**Mobile robot with an arm for 200 mm wafer pods**

**Who needs it and why**
- Automation integrators install it in wafer fabs, under their own fleet software. People now carry the pods between process tools by hand.
- It is a self-driving cleanroom vehicle with racks for pods and a robot arm that loads and unloads them.

**Volume and price**
- 120 a year. A premium product: uptime and cleanliness come before price.

**Goals**
- Carry eight pods; a full one weighs 6.4 kg.
- Arm reach 1300 mm; set a pod down within 1 mm.
- Drive at 1.2 m/s and run 8 hours between charges.
- A power cut must not drop a pod or the arm.

**Limits**
- At most 1250 mm long, 800 mm wide and 2.2 m high with the arm parked.
- At most 400 kg with eight full pods.
- Aisles are 1.2 m wide, with tools on both sides.
- On raised floors, one wheel may stand 10 mm off the plane of the others.
- Battery and power electronics come out from the sides, without taking the racks apart.

**Environment and standards**
- Cleanroom of ISO class 5; no static charge on the racks.
- Works among people: ISO 3691-4 and ISO 10218-1.

**Must fit**
- Pods to SEMI E19.4: base 292 × 283 mm, 259 mm high, with a straight rail on two sides, its underside 165 mm up.
- Load ports 900 mm above the floor.
- Tool flange ISO 9409-1-50-4-M6.
- Charging station, 48 V and 50 A.

**The maker**
- A sheet-metal and machining shop that assembles robots.
- Its tumbler takes only small, stiff parts; large panels are deburred by hand.
- Money for tooling is short at this volume.

## Design

## What the brief asks in numbers

I estimate 280 kg with two empty pods. Eight full ones bring it to 280 − 3.6 + 51.2 = 328 kg, or 804 N a wheel.

The wheel loads are close to their worst with the arm stretched sideways. Arm, gripper and pod then pull with about 290 N m (an estimate, still to be tested). One axle rocks, so the other takes nearly all of it: (290 − 43) / 0.492 m = 502 N moves from one front wheel to the other. That gives about 1310 N and 300 N, and with empty racks about 190 N on the lighter wheel. No wheel lifts while the arm holds still, and I design for 1400 N. The shoulder's peak of 420 N m would lift a wheel with empty racks, so the controller has to cap it at 335 N m. Then (335 − 43) / 0.492 m = 593 N moves across, which leaves about 100 N on the lighter wheel with empty racks and puts about 1400 N on the heavier one with full racks.

The waist's swing tips the vehicle too. At full stretch and 120°/s the arm pulls outward with 290 / 9.81 × 2.09² = 129 N, 1.31 m above the floor. That is 169 N m more, and would lift a wheel. The shoulder, too, has only 335 − 290 = 45 N m left there to stop the arm as it comes down. So at full stretch the controller has to hold waist and shoulder to 30°/s, at which the swing adds only 11 N m, or 22 N on a wheel. How hard the waist may start and stop there is to be tested.

## Eight pods and an arm on one short base

| Choice | Taken | Rejected, and why |
|---|---|---|
| Racks | Two decks of four, arm in the middle | One level: eight nests fill at least 1232 × 690 mm and leave no place for the arm |
| Drive | Four mecanum wheels | Two driven wheels and castors: this base sweeps a circle of 1265 mm as it turns, in a 1200 mm aisle, and can't close a sideways gap to a tool |
| Ground contact | One rocking axle, one locked | Four rigid wheels: a 10 mm error unloads one, and mecanum steering needs all four. Four springs: the arm would sway |
| Grip | Fork under the side rails | Grip from above: the wrist needs 175 mm over the pod, and the decks leave 109 mm |
| Arm | Six axes | Lift column with a flat arm: it needs over 400 mm of stroke inside the cabinet that holds the controllers |

The nests lie at 502 and 912 mm, the upper ones close to port height. The fork enters from the vehicle's ends. The pod's middle lies 267 mm from the flange axis, so the hand stays outside the upper deck while the tines reach the lower one.

## Keeping four wheels on a raised floor

Each axle is a U of 6.35 mm steel on a 20 mm pivot pin. The web alone would see 1400 N × 246 mm / 806 mm³ = 427 MPa, far over the yield of S235. Two welded 3 mm ribs bring this to about 76 MPa.

The rear axle swings 2° each way, which is 17 mm across its 492 mm track. Two plungers centre it: 280 N × 0.153 m = 43 N m. The front axle has the same beam, with its stop bolts screwed up tight.

A start at 0.2 g needs 328 × 1.96 × 0.1015 / 4 = 16 N m a wheel. The gearmotors give 24 N m lasting and 70 N m peak. At 900°/s the wheels run 1.59 m/s.

## Three joint sizes for six axes

Each joint has a strain wave reducer of 120:1 with its own crossed rollers, a frameless motor and a hollow shaft. Lasting torque is motor × 120 × 0.7, capped by the reducer. Needs are estimates with a full pod held level at full stretch.

- **Waist:** no weight to hold on a level floor; 280 N m lasting for acceleration.
- **Shoulder:** needs 290 N m. The motor gives 294, the reducer 281 mean and 459 peak; rated 280, peak 420, of which the controller may allow 335.
- **Elbow:** needs about 130 N m; rated 140, peak 217.
- **Wrists 1 and 2:** need at most about 35 N m; rated 50, peak 70.
- **Wrist 3:** turns about the vertical and only accelerates the pod; the same joint.

The crossed rollers' tilting load has to be confirmed with the reducer's supplier.

When power fails, a spring pushes a pin into a star wheel on the rotor. The shoulder's star slips at 4 to 6 N m, and the arm needs 290 / 120 = 2.4 N m. With six pockets each joint can sink by up to 0.5° before its pin catches. At full stretch shoulder, elbow and wrist 1 together lower the pod by up to about 25 mm.

## A fork that can't drop the pod

Closed, each ledge reaches 9 mm under its rail. Pads lie above the rails and pointed stops at both ends. The pod is shut in, and no friction holds it. Each jaw opens 20 mm, which clears the rail by 11 mm. One screw with right- and left-hand threads of 2 mm lead drives both jaws in 1 s and locks itself.

## Pieces, materials and processes

| Family | Material | Process | What it asks of the shape |
|---|---|---|---|
| Chassis, axles | Mild steel S235 | Laser, brake, weld | Few plate gauges, open bends |
| Base and cabinet covers | Steel DC01, powder coated | Laser, some bent | Open edges broken 0.3 mm by brush |
| Racks and head | Stainless 304 tube, polished | Sawn, welded | Rivet nuts, as 2 mm walls are too thin to tap |
| Nests, drawers, arm seat | Aluminium 6061-T6, anodised | Laser, drilled | Flat plates |
| Joint housings, upper arm, elbow | Aluminium A356 | Sand cast, machined | Cast walls of about 4.5 mm or more, thinner only where machined |
| Foot, end module, flanges, hubs | Aluminium, stainless | Turned | Round forms |
| Caps, trim rings | ABS | Injection moulded | Draft along the joint's axis |
| Bands, camera shell | PA12 | Powder printed | No tool |

There are 720 housings a year in three sizes. That pays for sand patterns, not for dies. The caps and their trim rings are the one place where I spend on moulds.

Bought parts include wheels, gearmotors, reducers, motors, guides, scanners, controllers and battery.

## Cables through turning joints

A 48 V bus, signals and a coax run through the hollow shafts, from joint to joint. They are loose cores with a slack loop in each joint, so each twists by itself over up to 270° each way. Cores of 6 mm² reach the elbow; a 15 A fuse there lets the wrists have 1.5 mm².

## Clean air, static and people

The cabinet's fan blows out through a filter, so gaps leak inward. Conductive rollers and a trailing strap drain the vehicle; a braid bridges each nest's rubber dampers.

Two safety scanners at opposite corners look out through the gap between base and deck, and a contact bumper runs all round.

## Assembly and service

The gearmotors and wheel bearings are built on their axles, the axles are pinned into the welded base, and the wheels follow. The tube frame comes down as one, with pedestal, arm seat and door on it; controllers and panels follow. Each arm joint is built aside, then joined from the foot outward; its leads are plugged in from behind before the cap goes on.

The battery slides out over its window's sill with 1.8 mm to spare, and over the bumper with 2.8 mm. Each electrical drawer pulls its plug out of a fixed socket as it is drawn, and comes out dead.

## Check against the brief

- **Length, width, height:** met; 1134 of 1250 mm, 703 of 800 mm over the side scanners, about 1.92 of 2.2 m parked.
- **Mass:** met by estimate; 328 of 400 kg, about 347 kg with the larger battery; to be weighed.
- **Eight pods:** met for carrying; each nest takes the base of 292 × 283 mm with 1 mm to spare all round. At the lower nests the wrist has to be turned outboard, as its cap would otherwise meet the upper nest's edge; to be tested.
- **Reach:** met as a length, 636 + 558 + 106 = 1300 mm, and for holding a full pod there. Beyond about 1.5 m from waist to pod the shoulder exceeds its lasting torque, but that is capped by the reducer's mean while it turns. At rest the motor holds the arm with 290 / 120 = 2.4 N m, of 3.5 N m lasting. The heat and mean torque of shoulder and elbow (130 of 140 N m) over a real round of loading are to be tested.
- **Speed:** met, 1.59 m/s against 1.2 m/s.
- **8 hours:** missed in normal service. 2880 Wh / 350 W = 8.2 h to empty, but the vehicle goes to charge at 25%, after 6.2 h. It needs a pack of 100 Ah: 4800 Wh × 0.75 / 350 W = 10.3 h, and still 8.2 h when it has aged to 80%. That costs about 19 kg and room between the axles, which has to be shared out with the scanners' new corners. The 350 W are an estimate, to be measured.
- **1.2 m aisle:** met for driving, as it moves sideways without turning; with its length of 1134 mm across the aisle, 33 mm are left at each end, and lengthwise 248 mm a side. Both are less than the 0.5 m that ISO 3691-4 asks for people, so the speed allowed there has to be worked out. The arm's room to swing a pod between the tools is to be tested.
- **10 mm floor error:** met, 17 mm.
- **Power cut:** met for the pod; the arm sinks by up to about 25 mm, as above, and what it could catch there has to be assessed.
- **Placing within 1 mm:** missed as drawn: the closed fork leaves the pod up to 2 mm of play to each side and 1 mm to each end. Ledges and stops have to centre it more closely; then it is to be tested with the wrist camera.
- **Load ports:** the height is within reach (flange at 1206 mm, shoulder at 1311 mm); clearance at each tool to be tested.
- **ISO class 5 and static:** to be tested. The fan's filter mat stops only coarse dust, so a fine filter has to replace it first.
- **Safety standards:** missed for a person lying down; the rest, with ISO 10218-1 for the arm, is to be assessed. The scanners look out between 324 and 350 mm, above a person lying down, so of the safety-rated sensors only the bumper finds them. The scanners have to move down until they look out below 200 mm, the height of the lying test body in ISO 3691-4. The wheels are in the way there, so the base's corners have to be laid out anew within the 1250 mm.
- **Side service:** met for the battery and both drawers. The arm controller stands in the cabinet behind a side panel; its way out is to be tested.
- **Tool flange, charger:** met; four M6 on a 50 mm circle, 48 V and 50 A.
- **Price:** not costed. Moulds for a few hundred caps a year are the doubtful item; they have to be costed against printed caps first.

The model that follows doesn't yet have the lower scanners, the larger battery, the closer fork, the fine filter or the arm's limits on torque and speed. All of these hold up its release; without the scanners and the arm's limits it must not work among people. Only the battery can wait, if 6.2 hours between charges are enough for you.

design.py (build123d, millimetres) builds the pieces and their assembly, and ends with product, the parts list, where each made piece names the folder of its shop programs. Its other words: bodies: what moves as one, the first standing still; joins: how the copies of a body hold; joints: a tree, each at 0 in the pose drawn; stops: copies that meet at the end of a range; couples: gears, screws, belts and cables; followers: pushed along until they touch; rolls: how it runs on the floor; springs: their two ends; cables: drawn only; order: each copy with the way it comes from, and how far; show: about six seconds of the product at work; along: threaded on before the wire is fixed; carries: the load of its use; yearly: how many are made in a year; spec: the ratings, loads, sizes and flows of such a product; drives: what moves each axis; tools: tool points with their payload. Part 1 of 6:

FILE: design.py
"""Cleanroom vehicle for eight 200 mm wafer pods: mecanum base, two decks, six-axis arm of 1300 mm reach, fork gripper."""
import math
from collections import defaultdict
from contextlib import contextmanager
from dataclasses import dataclass
from functools import cache

from build123d import *


# ---------------------------------------------------------------- stock and screws
SKIN, LID_T, THIN, PLATE, THICK = 1.52, 1.9, 3.04, 4.76, 6.35  # sheet gauges
EDGE_BREAK = 0.3  # brushed onto the cut edges of covers and large plates, before they are coated
TUBE, TUBE_WALL, SPINE_W, RAIL_WALL = 30, 2, 60, 3  # frame tubes
CLEAR = {2.5: 2.9, 3: 3.4, 4: 4.5, 5: 5.5, 6: 6.6, 8: 9, 10: 11}  # clearance holes
PITCH = {2.5: 0.45, 3: 0.5, 4: 0.7, 5: 0.8, 6: 1, 8: 1.25, 10: 1.5}
CAP_HEAD = {2.5: (4.5, 2), 3: (5.5, 2.5), 4: (7, 3), 5: (8.5, 4), 6: (10, 5), 8: (13, 6), 10: (16, 8)}  # ISO 4762: head, key
SUNK = 2.24  # ISO 10642: head diameter over thread
RIVET_NUT, RIVET_NUT_L, RIVET_NUT_THREAD = (6, 9), 11, 5  # countersunk M4: hole and head; for walls that are too thin to tap
FOOT_NUT, FOOT_NUT_L, FOOT_NUT_THREAD = (9, 13), 16.5, 6.5  # blind rivet nut M6 with a flat head
FRAME_BUSH, DOWEL_PRESS, DOWEL_SLIP = 12, 5.97, 6.02  # tapped bush that is welded through a tube; reamed holes for dowels 6 m6
PIN, PIN_PRESS, PIN_SLIP, PIN_DEEP, PIN_LAND = (3, 8), 2.97, 3.02, 5, 6.5  # dowels 3 m6 that clock the links, their reamed holes, and the floor that they stand in
PIN_SLOT, PIN_BONDED = (5, 3.05), 4.5  # milled slot for a dowel that only clocks, beside a pilot or a second dowel; depth of a dowel in a reducer's hole 3 H7
GROMMETS = {"Small grommet": (8, 5, 12, 1.8, SKIN), "Large grommet": (20, 15, 23, 1.5, THIN)}  # hole, bore, flange, its thickness, sheet
BARREL, BARREL_HOLE, PANEL_NUT_T = 18, 18.3, 4  # M18 x 1 panel devices
DEVICES = {"Sonar": (26, 3, 26), "Charge contact": (24, 5, 26), "Reset button": (24, 4, 28), "Key switch": (22, 4, 18)}  # head, its height, depth

# ---------------------------------------------------------------- base
BASE_X, BASE_Y, BASE_TOP, BASE_CORNER = 553, 315, 305, 50
FRAME_X, FRAME_Y, FRAME_TOP = BASE_X - SKIN, BASE_Y - SKIN, BASE_TOP - LID_T  # under covers and lid
FLOOR = 40  # underside of the floor plate
BUMPER_OUT, BUMPER_Z = 14, (24, 72)
FLOOR_TOP, COVER_FOOT = FLOOR + PLATE, BUMPER_Z[1] + 1  # the covers come off over the bumper
BUMPER_SCREWS = [(x, s * 305) for x in (-260, 0, 260) for s in (-1, 1)] + [(s * 540, y) for y in (-120, 120) for s in (-1, 1)]
NOTCH_X, NOTCH_Y, NOTCH_Z = 413, 177, 270  # the scanners' corners
LID_PLUGS, LID_PLUG = [(s * 438, s * 250) for s in (-1, 1)], (20, 0, 25, 2, LID_T)  # as a grommet without a bore
SEAM_X, SEAM_SONAR = 455, 222
SEAM_SCREWS = [(dx, z) for dx in (-12, 12) for z in (88, 250)]
SIDE_SCREWS = [(-180, 87), (180, 87)]
END_SCREWS = [(-215, 89), (0, 89), (215, 89)]
SIDE_SLOT, END_SLOT, SLOT_SIZE, SLOT_EYE = (349, 226), (245, 160), (74, 20), 64
SLOT_GUARD = (30, 88, 3)  # keeps fingers from the wheels
BUMPER_LEADS, STRAP_AT = [(s * (BASE_X - 12), s * 60) for s in (-1, 1)], (0, -220)
END_LAMP, END_SONAR, END_CONTACT, END_PORT = (135, 214), (179, 135), (58, 193), (0, 196)
DOCK_Z, DOCK_W, DOCK_SCREW = 292, 54, 34
SWITCH_AT, SWITCH_SIZE, SWITCH_SCREW = (215, 251), (53, 50), 34
SOCKET_AT, SOCKET_SIZE, SOCKET_SCREWS = (198, 157), (66, 92), (50, 76)
LAMP_LENS, LAMP_SCREWS = (84, 18), [(-48, -10), (48, 10)]
BULKHEAD_X, BULKHEAD_LIP = 295, 240
STRINGER_Y, STRINGER_FOOT = 155, 212
TRAY_Z, TRAY_SCREWS = 250, [(450, 280), (510, 280)]
SCANNER_AT, SCANNER_SCREWS = (476, -244), [(-25, 0), (25, 0)]

# ---------------------------------------------------------------- wheels
WHEEL_X, WHEEL_R, WHEEL_W, WHEEL_MID, ROLLERS, ROLLER_R = 410, 101.5, 84, 60, 9, 19
CHEEK_Y = 186  # outer face of the legs that carry the wheel units
GEAR_PILOT, GEAR_PCD, GEAR_SHAFT, GEAR_KEY, GEAR_LONG, SERVO_LONG = 60, 70, 16, 5, 68, 98
CARRIER_FLANGE, CARRIER_LONG, WHEEL_BEARING, WHEEL_BEARING_AT = 10, 50, (25, 47, 12), (4, 38)
HUB_FACE, HUB_PCD, HUB_PILOT, WHEEL_WEB = 63, 46, 30, 6
ROCKER_W, ROCKER_TOP, ROCKER_BEND, ROCKER_SWING = 120, 165, 8, 2
PIVOT_D, PIVOT_BUSH, PIVOT_TUBE, PIVOT_SCREW = 20, (23, 20, 1.5), 40, 18
PIVOT_Z = ROCKER_TOP + PIVOT_TUBE / 2
PIVOT_SHIM, PIVOT_PLAY = (20.1, 28, 3), 0.2  # a pack at each end, made up from 1 to 5 thick to suit the welded bay; the end play that is left
BAY = (BULKHEAD_X + PLATE, FRAME_X - PLATE)  # between bulkhead and end frame
RIB_FOOT, RIB_END = 113, 70  # lower edge of the ribs that box the axle in: in the middle, and at the legs
STOP_BOLTS, STOP_BOLT_L, STOP_HEAD, STOP_NUT = [(25, s * (STRINGER_Y + PLATE / 2)) for s in (-1, 1)], 60, 6.4, 8.4  # M10, under the stringers
ROCKER_PLAY = (STRINGER_Y + PLATE) * math.tan(math.radians(ROCKER_SWING))  # over the rear stop bolts; the front ones are screwed up tight
PLUNGERS, PLUNGER_D, PLUNGER_HEAD, PLUNGER_STROKE = [(-25, s * (STRINGER_Y - PLATE / 2)) for s in (-1, 1)], 12, 26, 6
AXLE_SPRING, PLUNGER_TOP = (16.8, 23.2, 38), STRINGER_FOOT - 5  # bore, outside and fitted length; the axle slides in clear of the stringers
STRIKE, STRIKE_SCREWS_Z, STRIKE_SET = (24, 53), (226, 250), 3.5  # a plate is let down on each plunger afterwards; its screws go this far each way in their slots

# ---------------------------------------------------------------- decks, cabinet and head
DECK_X, DECK_TOP, DECK_CORNER = 550, 490, 41
SHELF_X, SHELF_TOP = 465, 900
CABINET_X, CABINET_FOOT, HEAD_X, HEAD_FOOT = 200, 420, 111, 878
RAIL_Y = FRAME_Y - TUBE / 2
POST_X, HEAD_POST_X, HEAD_MID_Y = CABINET_X - SKIN - TUBE / 2, HEAD_X - SKIN - TUBE / 2, 90
SEAT_T, SEAT_TOP, SEAT_X, SEAT_Y = 19.05, 1146, 115, 286
HEAD_TOP = SEAT_TOP - SEAT_T
HEAD_KNEE = HEAD_TOP - TUBE  # the head's sides lean in at 45 degrees from here
SEAT_SCREWS_Y = (-235, -60, 60, 235)
SEAT_VENT, SEAT_VENT_H = 15.875, 9  # slots under the seat's edge
SEAT_VENTS = [((-68, s * (SEAT_Y - 4)), (68, s * (SEAT_Y - 4))) for s in (-1, 1)] + [((i * (SEAT_X + 3), s * 250), (i * (SEAT_X + 3), s * 266)) for i in (-1, 1) for s in (-1, 1)]
PEDESTAL_X, PEDESTAL_Y, PEDESTAL_LIP = 400, 168, 45
PEDESTAL_FOOT_SCREW, PEDESTAL_TOP_SCREW, PEDESTAL_PORT = (262, 196), 140, (-90, 425)
SKIRT_X, SKIRT_FOOT, SKIRT_LAMP = 453, 370, (364, 388)
SKIRT_SCREWS_X, JOINT_BAR_X, JOINT_BAR_Z = (-440, -215, 215, 440), (-183, 0, 183), 10
APRON_X, HANGER_X = DECK_X - 3 - PLATE, DECK_X - TUBE + 3
APRON_HOLES, DECK_END_HOLES, DECK_CORNER_HOLE = [(219, 396), (219, 436)], (-235, -80, 80, 235), 22
APRON_LAMP, DEPTH_CAMERA_Z, DEPTH_CAMERA_SCREW = (-143, 394), 396, 22.5
POST_SIDE_Z, POST_END_Z, HINGE_Z, HINGE_PITCH = (505, 691), (521, 678, 834), (533, 822), 24
HEAD_SIDE_Z, HEAD_END_Z, HEAD_LEAN_SCREW = 1033, (938, 1075), 20
CABINET_WINDOW, HEAD_WINDOW = ((66, 720), (65, 26)), ((-170, 1007), (140, 72))
CABINET_HOLE, PANE_T, ROOF_LIP, ROOF_LEAD_X = (181, 577), 3, 12, 150
DOOR_X, DOOR_Z, DOOR_GAP, DOOR_SWING = (-40, 165), (443, 864), 1.5, 162
SCREEN_AT, SCREEN_WINDOW, SCREEN_STUDS = (65, 742), (162, 126), (150, 146)
FAN_AT, FAN, FAN_SCREWS, GRILLE, GRILLE_T = (84, 558), 92, 82.5, 120, 11
LATCH_AT, LATCH_PLATE = (-8, 630), (26, 116)
HINGE_AXIS = (POST_X - TUBE / 2 - 1.2, -BASE_Y - 1.2)
DOOR_LOOP_AT, DOOR_LOOP_DROP, DOOR_LOOP_PITCH = (160, -215), 110, 5  # the leads of screen and fan hang in free loops, tied only at the top of each leg, which take up the door's swing
STOP_AT, STOP_CUP, RESET_AT, HEAD_LAMP = (-48, 1020), 54, (22, 1028), (0, 1073)
SIDE_SCANNER_Z, SIDE_SCANNER_SCREW, SIDE_SCANNER_WINDOW = 940, 42, ((-4, 940), (150, 70))
BEACON_AT, BEACON_SIZE, BEACON_SCREW, AERIAL_AT = (20, -198), (180, 100, 42), 45, (-45, -262)

# ---------------------------------------------------------------- nests and pods
NEST_L, NEST_W, NEST_T, NEST_CORNER = 345, 308, 7.94, 30
DAMPER_T, DAMPER_HOLE, DAMPER_L = 4, 8, 9  # rubber well nuts under the nests
NEST_STRAP = (35, 10, 0.5)  # earths each nest past its dampers: between the eyes, width, thickness
NEST_Y, NEST_X = 161, {DECK_TOP: 378, SHELF_TOP: 293}
NEST_SCREWS_X, NEST_SCREWS_Y = (-156, 94), 141
POD_AT, POD_L, POD_W, POD_PLAY = -14, 292, 283, 1  # base of a 200 mm SMIF pod, SEMI E19.4
POD_DOME, POD_H, POD_DOOR, POD_RAIL_Z, POD_RAIL_OUT = 232, 256, 30, (165, 193), 11
POD_PINS = [(-134, 0), (98, -92), (98, 92)]
GUIDE_L, GUIDE_W, GUIDE_H, READER_GUIDE_H, GUIDE_SCREW = 140, 11, 38, 20, 50
READER_X, READER_SIZE, READER_SCREW, READER_COVER_SCREWS = 151, (10, 120, 47), 40, [(y, z) for y in (-54, 54) for z in (8, 40)]
SENSOR_AT, SENSOR_WINDOW, SENSOR_SCREW = (-39, 97), 24, 19

# ---------------------------------------------------------------- electrical units
UNITS = {  # length, width, height
    "Battery": (260, 500, 175), "Wheel drive": (42, 140, 90), "Contactor": (50, 44, 62), "Charge contactor": (50, 60, 62), "Precharge unit": (36, 70, 34), "Main fuse": (30, 70, 34),
    "Charge fuse": (30, 70, 34), "Fuse box": (56, 100, 45), "Converter": (80, 130, 45), "Arm controller": (170, 440, 330), "Computer": (70, 190, 150),
    "Safety controller": (100, 110, 110), "Network switch": (90, 50, 110), "Buffer battery": (150, 38, 110)}
UNIT_EAR, UNIT_EAR_T = 14, 3
# Each drawer slides out on two runners through a side frame's window. All its leads end in a plug at its far end, which leaves a socket on the runners: it comes out dead and free
DRAWER_X, DRAWER_Y, DRAWER_Z, DRAWER_W, DRAWER_WINDOW = 220, (-200, 308), 100, 130, (133, 166)
DRAWER_SCREW, DRAWER_GRIP, DRAWER_RUNNER_L = (57, 296), (292, (64, 16)), 2 * (FRAME_Y - THIN)
CONNECTOR, CONNECTOR_NOSE, CONNECTOR_SCREWS, POLE_PITCH, POLES_A_ROW = (100, 50, 90), (88, 12, 74), (2 * DRAWER_SCREW[0], 32), (13.5, 12), 7
DRAWER_LOOM, FIXED_LOOM, BESIDE_DRAWER = 240, 272, BULKHEAD_X - 4.7  # heights of a drawer's own leads and of those that pass over it; x of those that pass beside it
DRAWERS = {"Charge drawer": (-1, {"Wheel drive": [(-248, 60), (-192, 60)], "Converter": [(-241, -200)], "Charge contactor": [(-250, -73), (-190, -73)], "Precharge unit": [(-177, -190)]}),
           "Power drawer": (1, {"Wheel drive": [(192, -60), (248, -60)], "Fuse box": [(250, 98)], "Main fuse": [(234, 220)], "Charge fuse": [(268, 220)],
                                "Contactor": [(185, 68), (185, 144)], "Charge contactor": [(185, 228)]})}
RUNNER_X, RUNNER_L, BATTERY_Z, HATCH = 118, 560, FLOOR_TOP + TUBE, ((0, 176.5), (274, 207))  # the battery slides out sideways, over the bumper
BATTERY_GUIDE, BATTERY_LIP, BATTERY_PLUG, BATTERY_SIGNAL = (20, 3), 7, (95, 266, 110), (119, 259, 110)  # angle; its lip over the runner; the plugs for power and for signals, beside the handle
IN_CABINET = {"Arm controller": [(-78, 25)], "Computer": [(115, 160)], "Safety controller": [(105, -30)], "Network switch": [(105, -165)], "Buffer battery": [(-78, -245)]}
RISER_AT, RISER_SLOT, RISER_D = (32, 0), (34, 200), 40  # the harness comes up through this slot, and through this bore to the arm


# ---------------------------------------------------------------- arm
@dataclass(frozen=True)
class Plug:
    """A keyed plug and its socket, which lies flat on a drive board"""
    name: str
    wide: float
    tall: float
    socket: float  # length
    out: float  # the plug stands this far out of it
    nose: float  # and goes this far in
    d: float  # of a core, or of the bundle of thin wires
    cores: tuple = (0,)  # where they leave the plug
    pins: tuple = ()  # that go through the board: how far behind the mouth, and their holes


XT30, XT60 = Plug("XT30", 10.2, 5.2, 15, 9, 6, 2, (-2.5, 2.5), (13.1, 1.9)), Plug("XT60", 15.5, 8.4, 18.2, 14, 7.5, 4, (-3.6, 3.6), (16.35, 2.7))  # 1.5 and 6 mm2
MR30, MR60 = Plug("MR30", 12.4, 5.2, 15, 10, 6, 1.7, (-3.5, 0, 3.5), (13.1, 1.9)), Plug("MR60", 21, 8.4, 18.2, 14, 7.5, 3, (-6, 0, 6), (16.35, 2.7))  # 1 and 4 mm2
GH6, GH2, SH6 = Plug("GH6", 10.75, 4.3, 5.1, 3.1, 2.6, 2.4), Plug("GH2", 5.75, 4.3, 5.1, 3.1, 2.6, 1.4), Plug("SH6", 8, 2.9, 4.9, 2, 3, 1.8)
COAX, COAX_END = 1.8, (4, 10)
LANES = {XT30: (-4.3, -2.1, 0.6, 3.3), XT60: (-5.7, -1.5, 2.2, 4.9)}  # plus, minus, signals and coax, side by side in channel and wire tube


def bend_r(d):
    return 3.1 * d


@dataclass(frozen=True)
class Joint:
    """One size of joint. z runs along its axis toward the output, from the axis of its side port; the port looks along +x."""
    name: str
    r: float  # housing
    seat: float  # the reducer's flange lies here
    port: float  # face of the side port
    back: float  # end of the cap
    seam: tuple  # z of the housing's slanted rim at the port and opposite it
    trim: float  # widest place of the trim ring
    blend: float
    lip: float  # wall of a socket
    rim_screw: tuple  # the twelve radial screws of a socket: thread, length
    gear: tuple  # reducer: size, flange, its thickness, bolt circle, screw, body, depth, output height, length
    hollow: tuple  # reducer: bore, shaft, output face, output bolt circle, input end, input bolt circle, input screw
    motor: tuple  # outside, stack, end winding, stator bore, rotor bore, rim, slots, poles
    screws: tuple  # lengths at reducer flange, output and rotor hub
    bearing: tuple  # rear bearing: bore, outside, width
    tube: tuple  # wire tube: its seats, bore, outside of its bearing
    brake_r: float  # circle of the brake pin
    solenoid: tuple  # of the brake: can, its length, armature, ohms, pull in N with the whole stroke open
    posts: tuple  # circle of the board's standoffs, length of the upper ones
    plugs: tuple  # of the motor, and of the bus at the port and at the wire tube
    ways: tuple  # width of the harness's channel and of the notch for the motor's lead, and that notch's angle from the port
    stage: float  # x of the power transistors

    front = property(lambda j: j.seat + j.gear[2] + j.gear[4] + 1)  # end of the gap seal's body
    face = property(lambda j: j.front + 1)  # face of the next link's socket
    output = property(lambda j: j.seat + j.gear[7])
    input = property(lambda j: j.output + 1 - j.gear[8])
    stack_foot = property(lambda j: j.input - 4 - j.motor[1])
    hub_end = property(lambda j: j.input - j.screws[2] + 4)
    plate = property(lambda j: j.hub_end - 10)  # the motor plate lies here
    plate_back = property(lambda j: j.plate - j.bearing[2] - 2)
    plate_r = property(lambda j: j.posts[0] + 6)
    standoff = property(lambda j: j.solenoid[1] + 3)
    board = property(lambda j: j.plate_back - j.standoff)
    cap_seat = property(lambda j: j.board - BOARD_T - j.posts[1])
    tube_bearing = property(lambda j: (j.tube[0], j.tube[2], 4))
    neck = property(lambda j: j.r - 1.5)
    screw_z = property(lambda j: j.rim_screw[0] + 1.25)  # of the radial screws, from a socket's face
    band_w = property(lambda j: 2 * j.screw_z + 1)
    band_r = property(lambda j: j.r - BAND_T)  # seat of the band
    socket_r = property(lambda j: j.band_r - j.lip)
    rear_r = property(lambda j: j.motor[0] / 2 - j.motor[5] + 1)  # bore behind the stator
    channel = property(lambda j: j.gear[5] / 2)  # floor of the cable channel
    flat = property(lambda j: j.channel - 2)  # the harness passes motor plate and board beyond this
    lead_r = property(lambda j: j.motor[0] / 2 - j.motor[5] + bend_r(j.plugs[0].d) + 0.2)  # the motor's lead passes outside the brake's shroud
    lead = property(lambda j: Rot(0, 0, j.ways[2]) * Pos(j.lead_r, 0))
    star_seat = property(lambda j: j.bearing[0] + 2)  # its end is the rear bearing's shoulder
    ring_d = property(lambda j: j.bearing[1] - 3)  # the motor plate comes off over the encoder rings
    head_r = property(lambda j: j.ring_d / 2 + 8)
    cooled = property(lambda j: j.plugs[0] is MR60)
    releases = property(lambda j: j.name != "Small")  # its brake has a knob; a wrist is freed by letting off the joints before it
    head_seat = property(lambda j: min(j.face + SPIGOT, j.output + j.screws[1] - 4))  # of the output's screws; the wrists' are sunk, so that plugs pass them
    head_bore = property(lambda j: CAP_HEAD[j.gear[4]][0] + 0.5)
    star = property(lambda j: "Brake star" if j.name == "Medium" else j.name + " brake star")


SPIGOT, BAND_T, SEAL_T, SEAL_FREE = 14, 1.5, 2.5, 4.1  # how links meet; the seal's lip is pressed from 4.1 to 3.5
CAST_WALL, CAP_WALL, CAP_DRAFT, FLOOR_SLOT = 4.5, 2.5, 0.7, 12.7
SLIDE_FIT, SPIGOT_FIT, PRESS_FIT = 0.02, 0.06, 0.01  # on the radius; the press fit on the diameter
BOARD_T, BRAKE_T, BRAKE_PIN, BRAKE_NOSE, BRAKE_STROKE, BRAKE_CLEAR, RING_T = 1.6, THIN, 4, 8, 2.5, 0.5, 3.5
RELEASE_STEM, RELEASE_HOLE, RELEASE_KNOB = 18, 4.5, (12, 7.5)  # the brake pin's stem M3 stands this far through the board; knurled nut DIN 466
WAVE_ROOM, WAVE_T = 1, 0.3  # behind the rear bearing, which floats in its seat against a wave washer
STAR_GAP, STAR_SEAT_L, SHROUD = 0.5, 4, 4.5  # for the tolerance ring, on which the brake star slips; the motor plate's rim round the star
POSTS_AT, PLATE_SCREWS_AT, BRAKE_AT, READ_HEAD_AT, OUTPUT_PIN_AT = 60, 90, 30, -35, 195  # degrees from the port
HEAT_BLOCK, HEAT_SCREWS, HEAT_PAD = (9.53, 36, 18), (-11, 1), 1  # from the motor plate to the transistors, which stand 1 off the board
LARGE = Joint("Large", 76, 68, 103, 91, (-78, -24), 14, 10, 5.5, (4, 12), (32, 147, 11, 132, 5, 115, 32.5, 25, 65.5), (36, 44, 97, 72, 54, 45, 4),
              (100, 25, 6, 75, 62, 2.5, 24, 28), (20, 12, 35), (30, 42, 7), (25, 21, 32), 40, (30, 17, 14, 12, 26), (58, 35), (MR60, XT60, XT60), (15.875, 12.7, 152), -30)
MEDIUM = Joint("Medium", 60, 56, 82, 78, (-62, -30), 13, 10, 5, (3, 10), (25, 115, 9, 102, 4, 90, 27.5, 21, 55.5), (29, 35, 76, 57, 42, 35.5, 3),
               (85, 18, 5.5, 63, 51, 2.2, 18, 20), (16, 12, 30), (25, 37, 7), (20, 17, 27), 34, LARGE.solenoid, (46, 25), (MR60, XT60, XT30), (15.875, 12.7, 154), -24.5)
SMALL = Joint("Small", 45.5, 40, 54, 62, (-46, 4), 12, 4, 5, (3, 10), (17, 84, 7, 74, 3, 64, 28.5, 20, 56.5), (19, 24, 54, 40, 34, 29, 2.5),
              (60, 12, 4.5, 43, 35, 1.8, 18, 20), (12, 8, 20), (20, 27, 4), (15, 12, 21), 23, (20, 12, 9, 16, 6), (33, 8), (MR30, XT30, XT30), (12.7, 9.525, 144), -8.5)
SHOULDER_H, UPPER_ARM, FOREARM, WRIST_OFFSET, FLANGE_AT = 165, 636, 558, 156, 113
LEAN, FOREARM_SLOPE = -29.5, 118  # degrees from upright, toward +x
ARM_OFFSET, WRIST_PITCH = LARGE.port + LARGE.face, SMALL.port + SMALL.face
FOOT_H, FOOT_R, FOOT_FLANGE, FOOT_BOLT_R, FOOT_POCKET = SHOULDER_H - LARGE.face, 100, 16, 87, (30, 78, 8)  # the pockets: width, inner wall, corners
FOOT_CONE, EARTH_SCREW = ((FOOT_R, 26), (LARGE.r, FOOT_H - LARGE.band_w - 2)), (-71, 0.3)  # angle, and share of the way up the cone
FOOT_FLOOR, FOOT_DOWELS = 6, [(-45, 0), (45, 0)]
UPPER_L = UPPER_ARM - LARGE.port - MEDIUM.port
UPPER_ROWS = [(0, 75), (20, 68), (60, 60.5), (140, 55.5), (270, 54), (390, 56), (UPPER_L, 59)]  # z, radius
UPPER_ROOM = [(0, 61), (20, 59), (60, 55), (140, 51), (270, 49.5), (370, 49.5), (UPPER_L, 47)]
ELBOW_H, ELBOW_PORT, ELBOW_BALL = ARM_OFFSET - MEDIUM.face - (WRIST_OFFSET - WRIST_PITCH), 69, 46
FORE_D, FORE_WALL, FORE_SEAT, COLLAR_LAP, COLLAR_RIM = 88, 3, 83, 30, 3
FORE_L = FOREARM - ELBOW_PORT - SMALL.port - 2 * COLLAR_RIM
HAND_H, HAND_R, HAND_BORE = FLANGE_AT - SMALL.face, 44, SMALL.socket_r - PIN_LAND
TOOL_PCD, TOOL_PILOT = 50, 31.5  # ISO 9409-1-50-4-M6
HAND_PORT_Z, CAMERA_SCREW_X = 31, 11
CAMERA_Y, CAMERA_R, CAMERA_Z = -82, (33, 37), (-64, 12, 62)  # foot, seam and top

# ---------------------------------------------------------------- gripper; z = 0 at the tool flange, the tines point along +y
ADAPTER_T, BEAM_T, BEAM_X, BEAM_Y, BEAM_FOOT, WALL_T = 7, 9.53, 145, (-30, 45), -113, 9.53
BEAM_UNDER, BEAM_MID = -ADAPTER_T - BEAM_T, 6
WALL_SCREWS_Z, WALL_SCREWS_Y = (-31, -65, -99), (-14, 28)
TINE = [(-30, -34), (27, -34), (38, -59), (135, -103), (232, -110), (397, -114), (397, -154), (82, -167), (-30, -114)]
TINE_X, TINE_T, JAW_STROKE = BEAM_X, THICK, 20
TINE_SCREWS, TIE_AT, TIE_D = [(BEAM_MID + dy, z) for dy in (-9, 9) for z in (-42, -57)], (85, -154), 10
ADAPTER, GRIPPER_SCREWS, GRIPPER_PINS = (128, 64), [(x, y) for x in (-56, 56) for y in (-14, 24)], [(-42, -20), (42, -20)]
GRIP_Y, LEDGE_TOP, LEDGE_T, LEDGE_REACH = 267, -141, 12, 27  # the pod's middle; its rails lie on the ledges, which come within 2 of its dome
STOP_L, STOP_T, STOP_RAMP, STOP_SCREW = 12, 9.5, 5, 8  # at both ends of each rail
LEDGE_HALF, LEDGE_SCREWS = POD_DOME / 2 + POD_PLAY + STOP_L, [(GRIP_Y + dy, LEDGE_TOP - LEDGE_T / 2) for dy in (-102, 0, 102)]
PAD_Y, PAD_Z, PAD_REACH, PAD_LEG, PAD_BEVEL, PAD_SCREWS = (232, 392), (-128, -100), 26, 11, 4, [(255, -122), (369, -122)]
PAD_UNDER = LEDGE_TOP + POD_RAIL_Z[1] - POD_RAIL_Z[0] + 2  # the pads lie over the rails
EYE_AT, EYE_SIZE, EYE_SCREWS = (205, -110), (26, 26, 13), [(198, -117), (212, -117)]  # sees the rail between the jaws
SEAT_EYE_AT, SEAT_EYE_SIZE, JAW_LEAD = (285, -135), (19.9, 11.9), (95, -95)  # sees it down on the ledge; where the sensors' leads enter the gripper
SEAT_EYE_PLAY = 0.2  # a side in the tine's window, for the cut's scatter, the powder coat and the epoxy
RAIL_X, RAIL_L, RAIL_H, RAIL_HOLES, CARRIAGE_L, CARRIAGE_HOLES = 89, 92, 16, (-40, 0, 40), 58.8, (25, 25)  # miniature rail 15 with a long carriage
CARRIAGE_X = BEAM_X - WALL_T - CARRIAGE_L / 2 - JAW_STROKE  # the end wall stops the open jaw
SLIDER_X, SLIDER_W, SLIDER_H, SLIDER_LIP = 66, 38, 32, (46, 3)  # the lip lies on the carriage's datum side
RAIL_W, RAIL_PIN_OUT = 15, 3  # each rail's datum side lies on two dowels
SCREW_Z, SCREW_LEAD, STEPPER, STEPPER_L, STEPPER_HOLES, NUT_PCD = -52, 2, 42.3, 40, 31, 16
JAW_TURN, STEPPER_X, BRACKET_T, BRACKET_W = 360 * JAW_STROKE / SCREW_LEAD, 4, 5, 44
MOTOR_FOOT_SCREWS, JAW_DRIVE_AT, PORT_SENSOR_X = [(36.5, BEAM_MID - 16), (36.5, BEAM_MID + 16)], (-50, BEAM_MID), -85
TOOL_LEAD, PORT_LEAD, TOOL_SOCKET_H, TOOL_PLUG_L = (-110, -100), (-92, -10), 9, 22  # grommets in the cover's back and floor; the gripper's plug M8

# ---------------------------------------------------------------- features
UP, DOWN = (Align.CENTER, Align.CENTER, Align.MIN), (Align.CENTER, Align.CENTER, Align.MAX)
FLIP, TO_X, TO_Y = Rot(180, 0, 0), Rot(0, 90, 0), Rot(-90, 0, 0)  # turn z downward, toward +x, toward +y
CUT = Mode.SUBTRACT


def frame(origin, z, x):
    return Plane(origin, x_dir=x, z_dir=z).location


def spots(points, z=0, turn=Location()):
    return [Pos(u, v, z) * turn for u, v in points]


def grid(at, size):
    return [(at[0] + i * size[0] / 2, at[1] + k * size[1] / 2) for i in (-1, 1) for k in (-1, 1)]


def pair(at):
    return [(-at[0], at[1]), at]


def circle(r, count, z, start=0, turn=Location()):
    """Places on a bolt circle; with turn=TO_X they look outward."""
    return [Rot(0, 0, start + k * 360 / count) * Pos(r, 0, z) * turn for k in range(count)]


def holes(d, depth, places):
    """A hole at each place, against its z. Tapped holes are drawn at the thread's diameter."""
    with Locations(*places):
        Cylinder(d / 2, depth, align=DOWN, mode=CUT)


def countersunk(d, head, depth, places):
    """Holes with a countersink of 90 degrees."""
    tool = Solid.revolve(outline([(0, 0.2), (head / 2 + 0.2, 0.2), (d / 2, (d - head) / 2), (d / 2, -depth), (0, -depth)]).face(), 360, Axis.Z)
    with Locations(*places):
        add(tool, mode=CUT)


def sunk_holes(m, depth, places):
    countersunk(CLEAR[m], SUNK * m, depth, places)


def rivet_holes(depth, places):
    countersunk(*RIVET_NUT, depth, places)


def pin_slot(depth, at):
    """A slot for a dowel, along the x of `at` and against its z."""
    with BuildSketch(Plane(at)) as section:
        SlotOverall(*PIN_SLOT)
    extrude(section.sketch, -depth, mode=CUT)


def block(x, y, z, mode=Mode.ADD):
    with Locations((sum(x) / 2, sum(y) / 2, sum(z) / 2)):
        Box(abs(x[1] - x[0]), abs(y[1] - y[0]), abs(z[1] - z[0]), mode=mode)


def disc(d, z0, z1, mode=Mode.ADD, at=Location()):
    with Locations(at * Pos(0, 0, min(z0, z1))):
        Cylinder(d / 2, abs(z1 - z0), align=UP, mode=mode)


def outline(points, plane=Plane.XZ):
    """A closed polygon; on XZ it is the half section (r, z) of a round piece."""
    with BuildSketch(plane) as sketch:
        Polygon(*points, align=None)
    return sketch.sketch


def window(at, size, r=2):
    """A rounded opening in the sketch at hand."""
    with Locations(at):
        RectangleRounded(*size, r, mode=CUT)


def pierce(d, points):
    with Locations(*points):
        Circle(d / 2, mode=CUT)


def panel(u, v):
    with Locations((sum(u) / 2, sum(v) / 2)):
        Rectangle(u[1] - u[0], v[1] - v[0])


def notch(u, v):
    with Locations((sum(u) / 2, sum(v) / 2)):
        Rectangle(abs(u[1] - u[0]), abs(v[1] - v[0]), mode=CUT)


def flange(a, b, t, length, angle=90, radius=None):
    """An edge flange of the sheet on XY. Its bend starts at the line a-b and leaves to the left of it, upward for a positive angle."""
    along = Vector(b) - Vector(a)
    root, radius = frame(a, (0, 0, 1), along), radius or t
    pivot = Pos(0, 0, t + radius if angle > 0 else -radius)
    section = root * outline([(0, 0), (along.length, 0), (along.length, t), (0, t)])
    revolve(section, Axis((root * pivot).position, along * angle), abs(angle))
    with Locations(root * pivot * Rot(angle, 0, 0) * pivot.inverse()):
        Box(along.length, length, t, align=Align.MIN)


def break_edges(sheet, t):
    """Breaks the outline and the openings of a sheet on both its faces; round holes are left."""
    walls = sheet.faces().filter_by(lambda face: any(abs(edge.length - t) < 0.01 for edge in face.edges()))
    rims = walls.edges()
    chamfer([edge for edge in (sheet.faces() - walls).edges() if edge in rims and not edge.is_closed], EDGE_BREAK)


def box_tube(length, mitre=0, w=TUBE, wall=TUBE_WALL):
    """A frame tube along x about its middle; mitred ends are longer on the side -y."""
    with BuildSketch(Plane.YZ) as section:
        RectangleRounded(w, TUBE, wall + 1)
        RectangleRounded(w - 2 * wall, TUBE - 2 * wall, 1, mode=CUT)
    extrude(section.sketch, length / 2 + (w if mitre else 0), both=True)
    for s in (-1, 1) if mitre else ():
        split(bisect_by=Plane((s * length / 2, 0, 0), z_dir=(s * math.cos(math.radians(mitre)), math.sin(math.radians(mitre)), 0)), keep=Keep.BOTTOM)


def tapped(d, depth, places, pitch=None):
    """The threads of a bought piece, as the list of pieces wants them."""
    return [{"male": False, "d": d, "pitch": pitch or PITCH[d], "from": tuple(p.position), "to": tuple((p * Pos(0, 0, -depth)).position)} for p in places]


def male(d, pitch, z0, z1):
    return [{"male": True, "d": d, "pitch": pitch, "from": (0, 0, z0), "to": (0, 0, z1)}]


# ================================================================ arm: made pieces
def side_port(j):
    return Pos(j.port, 0, 0) * TO_X


def rim_screws(j, r, z):
    """Where the radial screws of a socket stand."""
    return circle(r, 12, z, 15, TO_X)


def clock_pin(j, z):
    """Where the dowel stands that lets a spigot into its socket one way only"""
    return Pos(PIN_LAND - 3 - j.socket_r, 0, z)


def socket(j, at):
    """The female end of a link, its face at `at`: a bore with a lead-in, the band's seat, countersunk radial holes and the dowel's hole."""
    r, seat, out = j.socket_r, j.band_r, j.r + j.blend + 2
    revolve(at * outline([(0, 1), (r + 1.6, 1), (r, -0.6), (r, -SPIGOT), (0, -SPIGOT)]), Axis(at.position, Plane(at).z_dir), mode=CUT)
    revolve(at * outline([(seat, 1), (out, 1), (out, 0.2 - j.band_w), (seat, 0.2 - j.band_w)]), Axis(at.position, Plane(at).z_dir), mode=CUT)
    sunk_holes(j.rim_screw[0], j.lip + 0.5, [at * p for p in rim_screws(j, seat, -j.screw_z)])
    holes(PIN_PRESS, PIN_DEEP, [at * clock_pin(j, -SPIGOT)])


def rim_plane(j, cap=False):
    """The slanted plane of the housing's rim, or of the cap's; it looks toward the output."""
    near, far = (j.seam[0] - 2, j.seam[1] - j.trim) if cap else j.seam
    return Plane((0, 0, (near + far) / 2), x_dir=(2 * j.r, 0, near - far), z_dir=(far - near, 0, 2 * j.r))


@cache
def housing_skin(j, more=0):
    """Barrel and neck with their blend; `more` lengthens the three ends."""
    with BuildPart() as skin:
        disc(2 * j.r, -2 * j.r, 2 * j.r)
        disc(2 * j.neck, 0, 2 * j.r, at=TO_X * Rot(0, 0, 180))
        fillet([e for e in skin.edges() if e.geom_type not in (GeomType.LINE, GeomType.CIRCLE)], j.blend)
        block((-2 * j.r, j.port + more), (-2 * j.r, 2 * j.r), (j.seam[0] - 1 - more, j.front - SEAL_T + more), Mode.INTERSECT)
    return skin.part


def port_pocket(j):
    """Half section, along the port, of the room for the screw heads and the harness of the joint before."""
    floor = j.port - SPIGOT
    return [(0, j.channel + CAST_WALL), (j.hollow[3] / 2 + j.gear[4] + 1, j.channel + CAST_WALL), (min(j.socket_r - PIN_LAND, j.hollow[3] / 2 + floor - j.channel + 1), floor), (0, floor)]


@cache
def port_room(j):
    """That room, less a wall round the motor plate's."""
    with BuildPart() as room:
        revolve(TO_X * outline(port_pocket(j)), Axis.X)
        disc(2 * min(j.r - 1, j.port - SPIGOT - j.gear[4] - 1), j.plate + CAST_WALL, -j.back, CUT)
    return room.part


def floor_slots(j):
    """Where the room behind the motor grazes the port's floor, these open it, so that no feather edge is left: z and half length."""
    return [(j.plate - FLOOR_SLOT / 2, 10), (j.plate - 10, 7)] if j.port - SPIGOT < j.r - CAST_WALL else []


def lead_notch(j, r0, r1):
    """The ends of a slot along the way of the motor's lead."""
    return [tuple(Vector(r, 0).rotate(Axis.Z, j.ways[2]))[:2] for r in (r0, r1)]


def slot(a, b, wide, mode=Mode.ADD):
    SlotCenterPoint([(p + q) / 2 for p, q in zip(a, b)], b, wide, mode=mode)


@cache
def make_housing(j):
    _, flange_d, _, pcd, m, body_d, deep = j.gear[:7]
    gear_r, stator_r, top, room = body_d / 2 + SLIDE_FIT, j.motor[0] / 2 + 0.03, j.front - SEAL_T, port_room(j)
    with BuildPart() as housing:
        add(housing_skin(j))
        split(bisect_by=rim_plane(j))
        disc(2 * (j.r - CAST_WALL - 1), j.plate, j.seat)  # where the rim is high, the motor's seat stands out under the cap
        disc(2 * (j.r - CAST_WALL), j.plate, -j.back, CUT)
        revolve(outline([(0, top), (flange_d / 2 + 0.3, top), (flange_d / 2 + 0.3, j.seat), (gear_r + 0.6, j.seat), (gear_r, j.seat - 0.6), (gear_r, j.seat - deep - 1),
                         (stator_r + 0.6, j.seat - deep - 1), (stator_r, j.seat - deep - 1.6), (stator_r, j.stack_foot), (j.rear_r, j.stack_foot), (j.rear_r, j.plate), (0, j.plate)]), Axis.Z, mode=CUT)
        socket(j, side_port(j))
        add(room, mode=CUT)
        with BuildSketch(Plane.YZ.offset(j.channel)):  # the harness passes the stator here
            slot((0, j.plate - 8), (0, 0), j.ways[0])
        extrude(amount=j.port - j.channel, mode=CUT)
        for z, half in floor_slots(j):
            with BuildSketch(Plane.YZ.offset(j.port - SPIGOT)):
                slot((-half, z), (half, z), FLOOR_SLOT)
            extrude(amount=-CAST_WALL, mode=CUT)
        with BuildSketch(Plane.XY.offset(j.plate)):  # the motor's lead is laid in here
            slot(*lead_notch(j, j.rear_r - 8, j.lead_r - 1), j.ways[1])
        extrude(amount=j.stack_foot + 1 - j.plate, mode=CUT)
        holes(m, j.screws[0] - j.gear[2] + m, circle(pcd / 2, 12, j.seat, 15))
        holes(3, 9, circle(j.posts[0] + 1.5, 3, j.plate, PLATE_SCREWS_AT, FLIP))
    return housing.part


def rim_thread_depth(j):
    return j.rim_screw[1] - j.lip + 4.5 * PITCH[j.rim_screw[0]]


def output_pin(j, z, turn=Location()):
    return circle(j.hollow[3] / 2, 1, z, OUTPUT_PIN_AT, turn)


@cache
def make_output_flange(j):
    r, top, skirt, pilot = j.socket_r - SPIGOT_FIT, j.face + SPIGOT, j.gear[5] / 2 + 0.6, j.hollow[2] / 2 + SLIDE_FIT
    bore, relief, seat = j.tube[0] / 2 + 0.03, j.hollow[1] / 2 + 1.5, wire_tube_shoulders(j)[0]
    with BuildPart() as cup:
        revolve(outline([(bore, top - 0.5), (bore + 0.5, top), (r - 0.8, top), (r, top - 0.8), (r, j.face), (skirt, j.face), (skirt, j.output - 1.2), (pilot + 0.3, j.output - 1.2), (pilot, j.output - 0.9),
                         (pilot, j.output), (relief, j.output), (relief, seat), (bore + 0.3, seat), (bore, seat + 0.3)]), Axis.Z)
        holes(CLEAR[j.gear[4]], top - j.output, circle(j.hollow[3] / 2, 12, top))
        if j.head_seat < top:
            holes(j.head_bore, top - j.head_seat, circle(j.hollow[3] / 2, 12, top))
        holes(j.rim_screw[0], rim_thread_depth(j), rim_screws(j, r, j.face + j.screw_z))
        pin_slot(top - j.output, *output_pin(j, top))
        holes(PIN_SLIP, PIN_DEEP, [clock_pin(j, top)])
    return cup.part


def ring_shoulder(j):
    """The motor's encoder ring stops here, and the output's one ring and a gap further back."""
    return j.plate_back - 1.5


@cache
def make_rotor_hub(j):
    """Its shank steps down: brake star, rear bearing and encoder ring each stop on a shoulder."""
    in_d, pcd, m = j.hollow[4:]
    bore, shaft, seat, collar, shoulder = j.tube[0] / 2 + 0.5, j.bearing[0] / 2 + PRESS_FIT / 2, j.motor[4] / 2 - 0.03, j.motor[4] / 2 + 2, pcd / 2 - CAP_HEAD[m][0] / 2 - 0.4
    star, ring, pocket, floor = j.star_seat / 2, ring_shoulder(j), j.tube[2] / 2 + SLIDE_FIT, j.input - j.tube_bearing[2]
    with BuildPart() as hub:
        revolve(outline([(bore, floor - 0.5), (pocket - 1.5, floor - 0.5), (pocket - 1.5, floor), (pocket, floor), (pocket, j.input - 0.3), (pocket + 0.3, j.input),
                         (in_d / 2 + SLIDE_FIT, j.input), (in_d / 2 + SLIDE_FIT, j.input + 2.5), (in_d / 2 + 0.5, j.input + 3), (collar, j.input + 3), (collar, j.input - 2),
                         (seat, j.input - 2), (seat, j.hub_end + 0.4), (seat - 0.4, j.hub_end), (shoulder, j.hub_end), (shoulder, j.plate + STAR_SEAT_L), (star, j.plate + STAR_SEAT_L),
                         (star, j.plate + 0.3), (star - 0.3, j.plate), (shaft, j.plate), (shaft, ring + 0.3), (shaft - 0.3, ring), (shaft - 0.8, ring),
                         (shaft - 0.8, ring - RING_T + 0.3), (shaft - 1.1, ring - RING_T), (bore, ring - RING_T)]), Axis.Z)
        holes(CLEAR[m], j.input - j.hub_end, circle(pcd / 2, 6, j.hub_end, 0, FLIP))
    return hub.part


@cache
def make_brake_star(j):
    with BuildPart() as star:
        with BuildSketch():
            Circle(j.brake_r + 2.5)
            with PolarLocations(j.brake_r + 4, 6, BRAKE_AT):
                Circle(0.38 * j.brake_r, mode=CUT)
            Circle(j.star_seat / 2 + STAR_GAP, mode=CUT)
        extrude(amount=BRAKE_T)
    return star.part


def read_head_screws(j):
    return [Rot(0, 0, READ_HEAD_AT) * Pos(j.head_r, y, j.plate_back) * FLIP for y in (-6.5, 6.5)]


def heat_block(j, z):
    return Pos(j.stage, j.lead.position.Y, z)


def heat_screws(z, turn=Location()):
    return spots([(0, y) for y in HEAT_SCREWS], z, turn)


@cache
def make_motor_plate(j):
    """Its pilot stands round the brake star as a shroud; both notches are open to the rim, so that no plug has to pass a hole."""
    seat, lip, pilot, floor, thick = j.bearing[1] / 2 + 0.01, j.ring_d / 2 + 0.3, j.rear_r - SPIGOT_FIT, j.plate - j.bearing[2] - WAVE_ROOM, j.plate - j.plate_back
    with BuildPart() as plate:
        revolve(outline([(lip, j.plate_back), (j.plate_r, j.plate_back), (j.plate_r, j.plate), (pilot, j.plate), (pilot, j.plate + SHROUD - 0.5), (pilot - 0.5, j.plate + SHROUD),
                         (pilot - 2, j.plate + SHROUD), (pilot - 2, j.plate), (seat + 0.5, j.plate), (seat, j.plate - 0.5), (seat, floor), (lip, floor)]), Axis.Z)
        with BuildSketch(Plane.XY.offset(j.plate_back)):
            slot((j.flat + j.ways[0] / 2, 0), (j.r + 10, 0), j.ways[0])
            slot(*lead_notch(j, j.rear_r + 0.5 + j.ways[1] / 2, j.r + 10), j.ways[1])
        extrude(amount=thick, mode=CUT)
        holes(CLEAR[3], thick, circle(j.posts[0] + 1.5, 3, j.plate_back, PLATE_SCREWS_AT, FLIP))
        holes(3, thick, circle(j.posts[0], 3, j.plate_back, POSTS_AT, FLIP))
        holes(BRAKE_NOSE, thick, circle(j.brake_r, 1, j.plate_back, BRAKE_AT, FLIP))
        holes(2.5, thick, read_head_screws(j))
        if j.cooled:
            sunk_holes(3, thick, [heat_block(j, j.plate) * p for p in heat_screws(0)])
    return plate.part


@cache
def make_heat_block():
    with BuildPart() as bar:
        Box(*HEAT_BLOCK, align=DOWN)
        holes(3, 10, heat_screws(0))
    return bar.part


def wire_tube_shoulders(j):
    """Toward the output flange, the bearing in the rotor hub and the output's encoder ring."""
    return j.output + 1.6, j.input + 1, ring_shoulder(j) - RING_T - 1.5


@cache
def make_wire_tube(j):
    """Both mouths are eased for the harness; the front one is flared and lies back in the flange, so that a plug can turn out of it."""
    (front, rear, ring), r, bore, top = wire_tube_shoulders(j), j.tube[0] / 2, j.tube[1] / 2, j.face + SPIGOT - 1.5
    seat, end = rear - j.tube_bearing[2] - 2, ring - RING_T
    with BuildPart() as tube:
        revolve(outline([(bore, top - 12), (bore + 0.5, top - 9), (bore + 0.5, top - 0.3), (bore + 0.8, top), (r - 0.3, top), (r, top - 0.3),
                         (r, front), (r + 1, front), (r + 1, rear), (r + PRESS_FIT / 2, rear), (r + PRESS_FIT / 2, seat),
                         (r - 0.1, seat - 1), (r - 0.1, ring), (r - 0.5, ring), (r - 0.5, end + 0.3), (r - 0.8, end), (bore + 0.3, end), (bore, end + 0.3)]), Axis.Z)
    return tube.part


def risers(j):
    """Where each socket's lead turns off the board, in the joint's x and y, and the way that the socket's mouth looks."""
    motor, port, tube = j.plugs
    x, r, lanes, aside = j.channel + port.d + 0.6, j.plate_r, LANES[port], min(0.55 * j.plate_r, 28)
    return {"motor": (motor, tuple(j.lead.position)[:2], 180), "port": (port, (x, (lanes[0] + lanes[1]) / 2), 20), "port signals": (GH6, (x, lanes[2]), -22 if port is XT60 else -35),
            "tube": (tube, (-0.82 * r, -0.44 * r), 180), "tube signals": (GH6, (-0.5 * r, -0.78 * r), 180),
            "brake": (GH2, (j.channel + 1.5, aside), 0), "encoder": (SH6, (j.channel + 1.5, -aside), 0)}


def board_sockets(j):
    """All lie on the side of the cap. Each frame is on the board under a socket's mouth, with x pointing out of it."""
    return {name: (plug, Pos(*at, j.board - BOARD_T) * Rot(0, 0, turn) * Pos(-plug.out - bend_r(plug.d) * {"tube": 1.5, "encoder": 1.05}.get(name, 1.2), 0) * FLIP)
            for name, (plug, at, turn) in risers(j).items()}

@cache
def make_drive_board(j):
    """Seen from the cap."""
    wide = j.ways[1] + 2
    with BuildPart() as board:
        with BuildSketch():
            Circle(j.plate_r)
            notch((j.flat, j.r), (-j.r, j.r))
            slot(*[(x, -y) for x, y in lead_notch(j, j.lead_r, j.r + 10)], wide, CUT)
            Circle(j.tube[1] / 2 + 1.5, mode=CUT)
            with PolarLocations(j.posts[0], 3, POSTS_AT):
                Circle(1.6, mode=CUT)
            if j.releases:
                with PolarLocations(j.brake_r, 1, -BRAKE_AT):
                    Circle(RELEASE_HOLE / 2, mode=CUT)
            for plug, mouth in board_sockets(j).values():
                if plug.pins:
                    pierce(plug.pins[1], [tuple((FLIP * mouth * Pos(-plug.pins[0], y)).position)[:2] for y in plug.cores])
        extrude(amount=BOARD_T)
    return board.part


def cap_cone(j, r):
    """Half section of a drafted round that has the radius r at the highest place of the housing's rim."""
    return [(0, j.r), *[(r - (j.seam[1] - z) * math.tan(math.radians(CAP_DRAFT)), z) for z in (j.r, -j.back)], (0, -j.back)]


@cache
def cap_body(j, wall=0):
    with BuildPart() as body:
        with BuildSketch(Plane.XZ) as section:
            Polygon(*cap_cone(j, j.r - wall), align=None)
            notch((-1, 2 * j.r), (-2 * j.back, wall - j.back))
            fillet(section.vertices().sort_by_distance((j.r, -j.back, 0))[0], j.back + j.seam[0] - 3 - wall)
        revolve(axis=Axis.Z)
    return body.part


@cache
def cap_room(j):
    """The inside of a cap, with the three bosses that lie on the standoffs."""
    inside, tall = cap_body(j, CAP_WALL), j.back + j.cap_seat
    with BuildPart() as room:
        add(inside)
        with Locations(*circle(j.posts[0], 3, j.cap_seat, POSTS_AT)):
            Cone(5.5 + tall * math.tan(math.radians(1)), 5.5, tall, align=DOWN, mode=CUT)
    return room.part


def cap_screws(j):
    return circle(j.posts[0], 3, j.cap_seat - 3, POSTS_AT, FLIP)


@cache
def make_cap(j):
    outside, room = cap_body(j), cap_room(j)
    with BuildPart() as cap:
        add(outside)
        add(room, mode=CUT)
        split(bisect_by=rim_plane(j, cap=True), keep=Keep.BOTTOM)
        with Locations(*cap_screws(j)):
            Cone(3.8, 3.8 + j.back * math.tan(math.radians(1)), j.back, align=UP, mode=CUT)
        holes(CLEAR[3], 3, cap_screws(j))
    return cap.part


@cache
def make_trim(j):
    """The bright crescent between housing and cap; its lip centres the cap."""
    with BuildPart() as lip:
        revolve(outline(cap_cone(j, j.r - CAP_WALL - 0.2)), Axis.Z)
        split(bisect_by=rim_plane(j, cap=True).offset(-1.5))
        split(bisect_by=rim_plane(j, cap=True), keep=Keep.BOTTOM)
    with BuildPart() as trim:
        revolve(outline(cap_cone(j, j.r)), Axis.Z)
        split(bisect_by=rim_plane(j, cap=True))
        split(bisect_by=rim_plane(j), keep=Keep.BOTTOM)
        add(lip.part)
        revolve(outline(cap_cone(j, j.r - CAST_WALL + 0.3)), Axis.Z, mode=CUT)
    return trim.part


@cache
def make_band(j):
    """A slit ring that springs over the screws of a socket."""
    with BuildPart() as band:
        revolve(outline([(j.band_r, 0), (j.r, 0), (j.r, 0.3 - j.band_w), (j.band_r, 0.3 - j.band_w)]), Axis.Z)
        block((0, j.r + 1), (-0.4, 0.4), (-j.band_w, 1), CUT)
    return band.part


def foot_bolts(z):
    return circle(FOOT_BOLT_R, 4, z, 45)


def earth_screw():
    low, high = (Vector(r, 0, z) for r, z in FOOT_CONE)
    return Rot(0, 0, EARTH_SCREW[0]) * frame(low + (high - low) * EARTH_SCREW[1], Vector(0, 1, 0).cross(high - low), high - low)


@cache
def make_foot():
    j, bore = LARGE, LARGE.socket_r - PIN_LAND
    with BuildPart() as foot:
        revolve(outline([(RISER_D / 2, 0), (FOOT_R, 0), *FOOT_CONE, (j.r, FOOT_H), (bore, FOOT_H), (bore, FOOT_FLOOR), (RISER_D / 2, FOOT_FLOOR)]), Axis.Z)
        socket(j, Pos(0, 0, FOOT_H))
        with BuildSketch(Plane.XY.offset(FOOT_FLANGE)):
            with PolarLocations(FOOT_POCKET[1] + 20, 4, 45):
                RectangleRounded(40, FOOT_POCKET[0], FOOT_POCKET[2])
        extrude(amount=FOOT_H, mode=CUT)
        holes(5, 12, [earth_screw()])
        holes(CLEAR[10], FOOT_FLANGE, foot_bolts(FOOT_FLANGE))
        holes(DOWEL_SLIP, FOOT_FLOOR, spots(FOOT_DOWELS, FOOT_FLOOR))
    return foot.part


@cache
def upper_arm_body(room=False, more=0):
    """The waisted link, or the room inside it, which runs on straight for `more` at both ends."""
    rows = UPPER_ROOM if room else UPPER_ROWS
    with BuildPart() as body:
        with BuildSketch(Plane.XZ):
            with BuildLine():
                side = Spline(*[(r, z) for z, r in rows])
                Polyline(side @ 0, (0, 0), (0, UPPER_L), side @ 1)
            make_face()
        revolve(axis=Axis.Z)
        if more:
            disc(2 * rows[0][1], -more, 0)
            disc(2 * rows[-1][1], UPPER_L, UPPER_L + more)
    return body.part


def spigot_section(j, shoulder, s):
    """The male end of a link, from its shoulder along s times z."""
    r, end = j.socket_r - SPIGOT_FIT, shoulder + s * (SPIGOT - 0.5)
    return [(0, shoulder), (r, shoulder), (r, end - s * 0.8), (r - 0.8, end), (0, end)]


@cache
def make_upper_arm():
    with BuildPart() as link:
        add(upper_arm_body())
        revolve(outline(spigot_section(LARGE, 0, -1)), Axis.Z)
        revolve(outline(spigot_section(MEDIUM, UPPER_L, 1)), Axis.Z)
        add(upper_arm_body(True, SPIGOT), mode=CUT)
        holes(LARGE.rim_screw[0], 9, rim_screws(LARGE, LARGE.socket_r, -LARGE.screw_z))
        holes(MEDIUM.rim_screw[0], 8, rim_screws(MEDIUM, MEDIUM.socket_r, UPPER_L + MEDIUM.screw_z))
        holes(PIN_SLIP, PIN_DEEP, [clock_pin(LARGE, 0.5 - SPIGOT) * FLIP, clock_pin(MEDIUM, UPPER_L + SPIGOT - 0.5)])
    return link.part


ELBOW_SOCKETS = FLIP, Pos(ELBOW_PORT, 0, ELBOW_H) * TO_X


@cache
def elbow_body(wall=0, more=0):
    """A cone that ends in a ball, and the neck toward the forearm; with `wall`, the room inside."""
    base, ball = MEDIUM.r - 0.5 - wall - bool(wall) * 8, ELBOW_BALL - wall
    with BuildPart() as elbow:
        with BuildSketch(Plane.XZ):
            with BuildLine():
                lean = math.radians(16)
                side = Polyline((0, ELBOW_H + ball), (0, -more), (base, -more), (base, MEDIUM.band_w + bool(wall) * 10), (ball * math.cos(lean), ELBOW_H + ball * math.sin(lean)))
                RadiusArc(side @ 1, side @ 0, -ball)
            make_face()
        revolve(axis=Axis.Z)
        disc(2 * (SMALL.neck - wall - bool(wall) * 7), 0, ELBOW_PORT + more, at=Pos(0, 0, ELBOW_H) * TO_X)
        if not wall:
            fillet(elbow.edges(Select.NEW), 10)
    return elbow.part


@cache
def make_elbow():
    with BuildPart() as elbow:
        add(elbow_body())
        add(elbow_body(CAST_WALL, 1), mode=CUT)
        socket(MEDIUM, ELBOW_SOCKETS[0])
        socket(SMALL, ELBOW_SOCKETS[1])
    return elbow.part


def cross_pins(z, r=FORE_D / 2):
    """They clock each collar in the forearm's tube and back up the bond; they lie flush under the paint"""
    return circle(r, 2, z, 90, TO_X)


@cache
def make_forearm_tube():
    """Both ends are bored true for the collars."""
    r, seat, deep = FORE_D / 2 - FORE_WALL, FORE_SEAT / 2, COLLAR_LAP + 1
    half = [(r, deep), (seat, deep), (seat, 0.5), (seat + 0.5, 0), (FORE_D / 2, 0)]
    with BuildPart() as tube:
        revolve(outline(half + [(u, FORE_L - z) for u, z in half[::-1]]), Axis.Z)
        holes(PIN_SLIP, FORE_WALL, cross_pins(COLLAR_LAP / 2) + cross_pins(FORE_L - COLLAR_LAP / 2))
    return tube.part
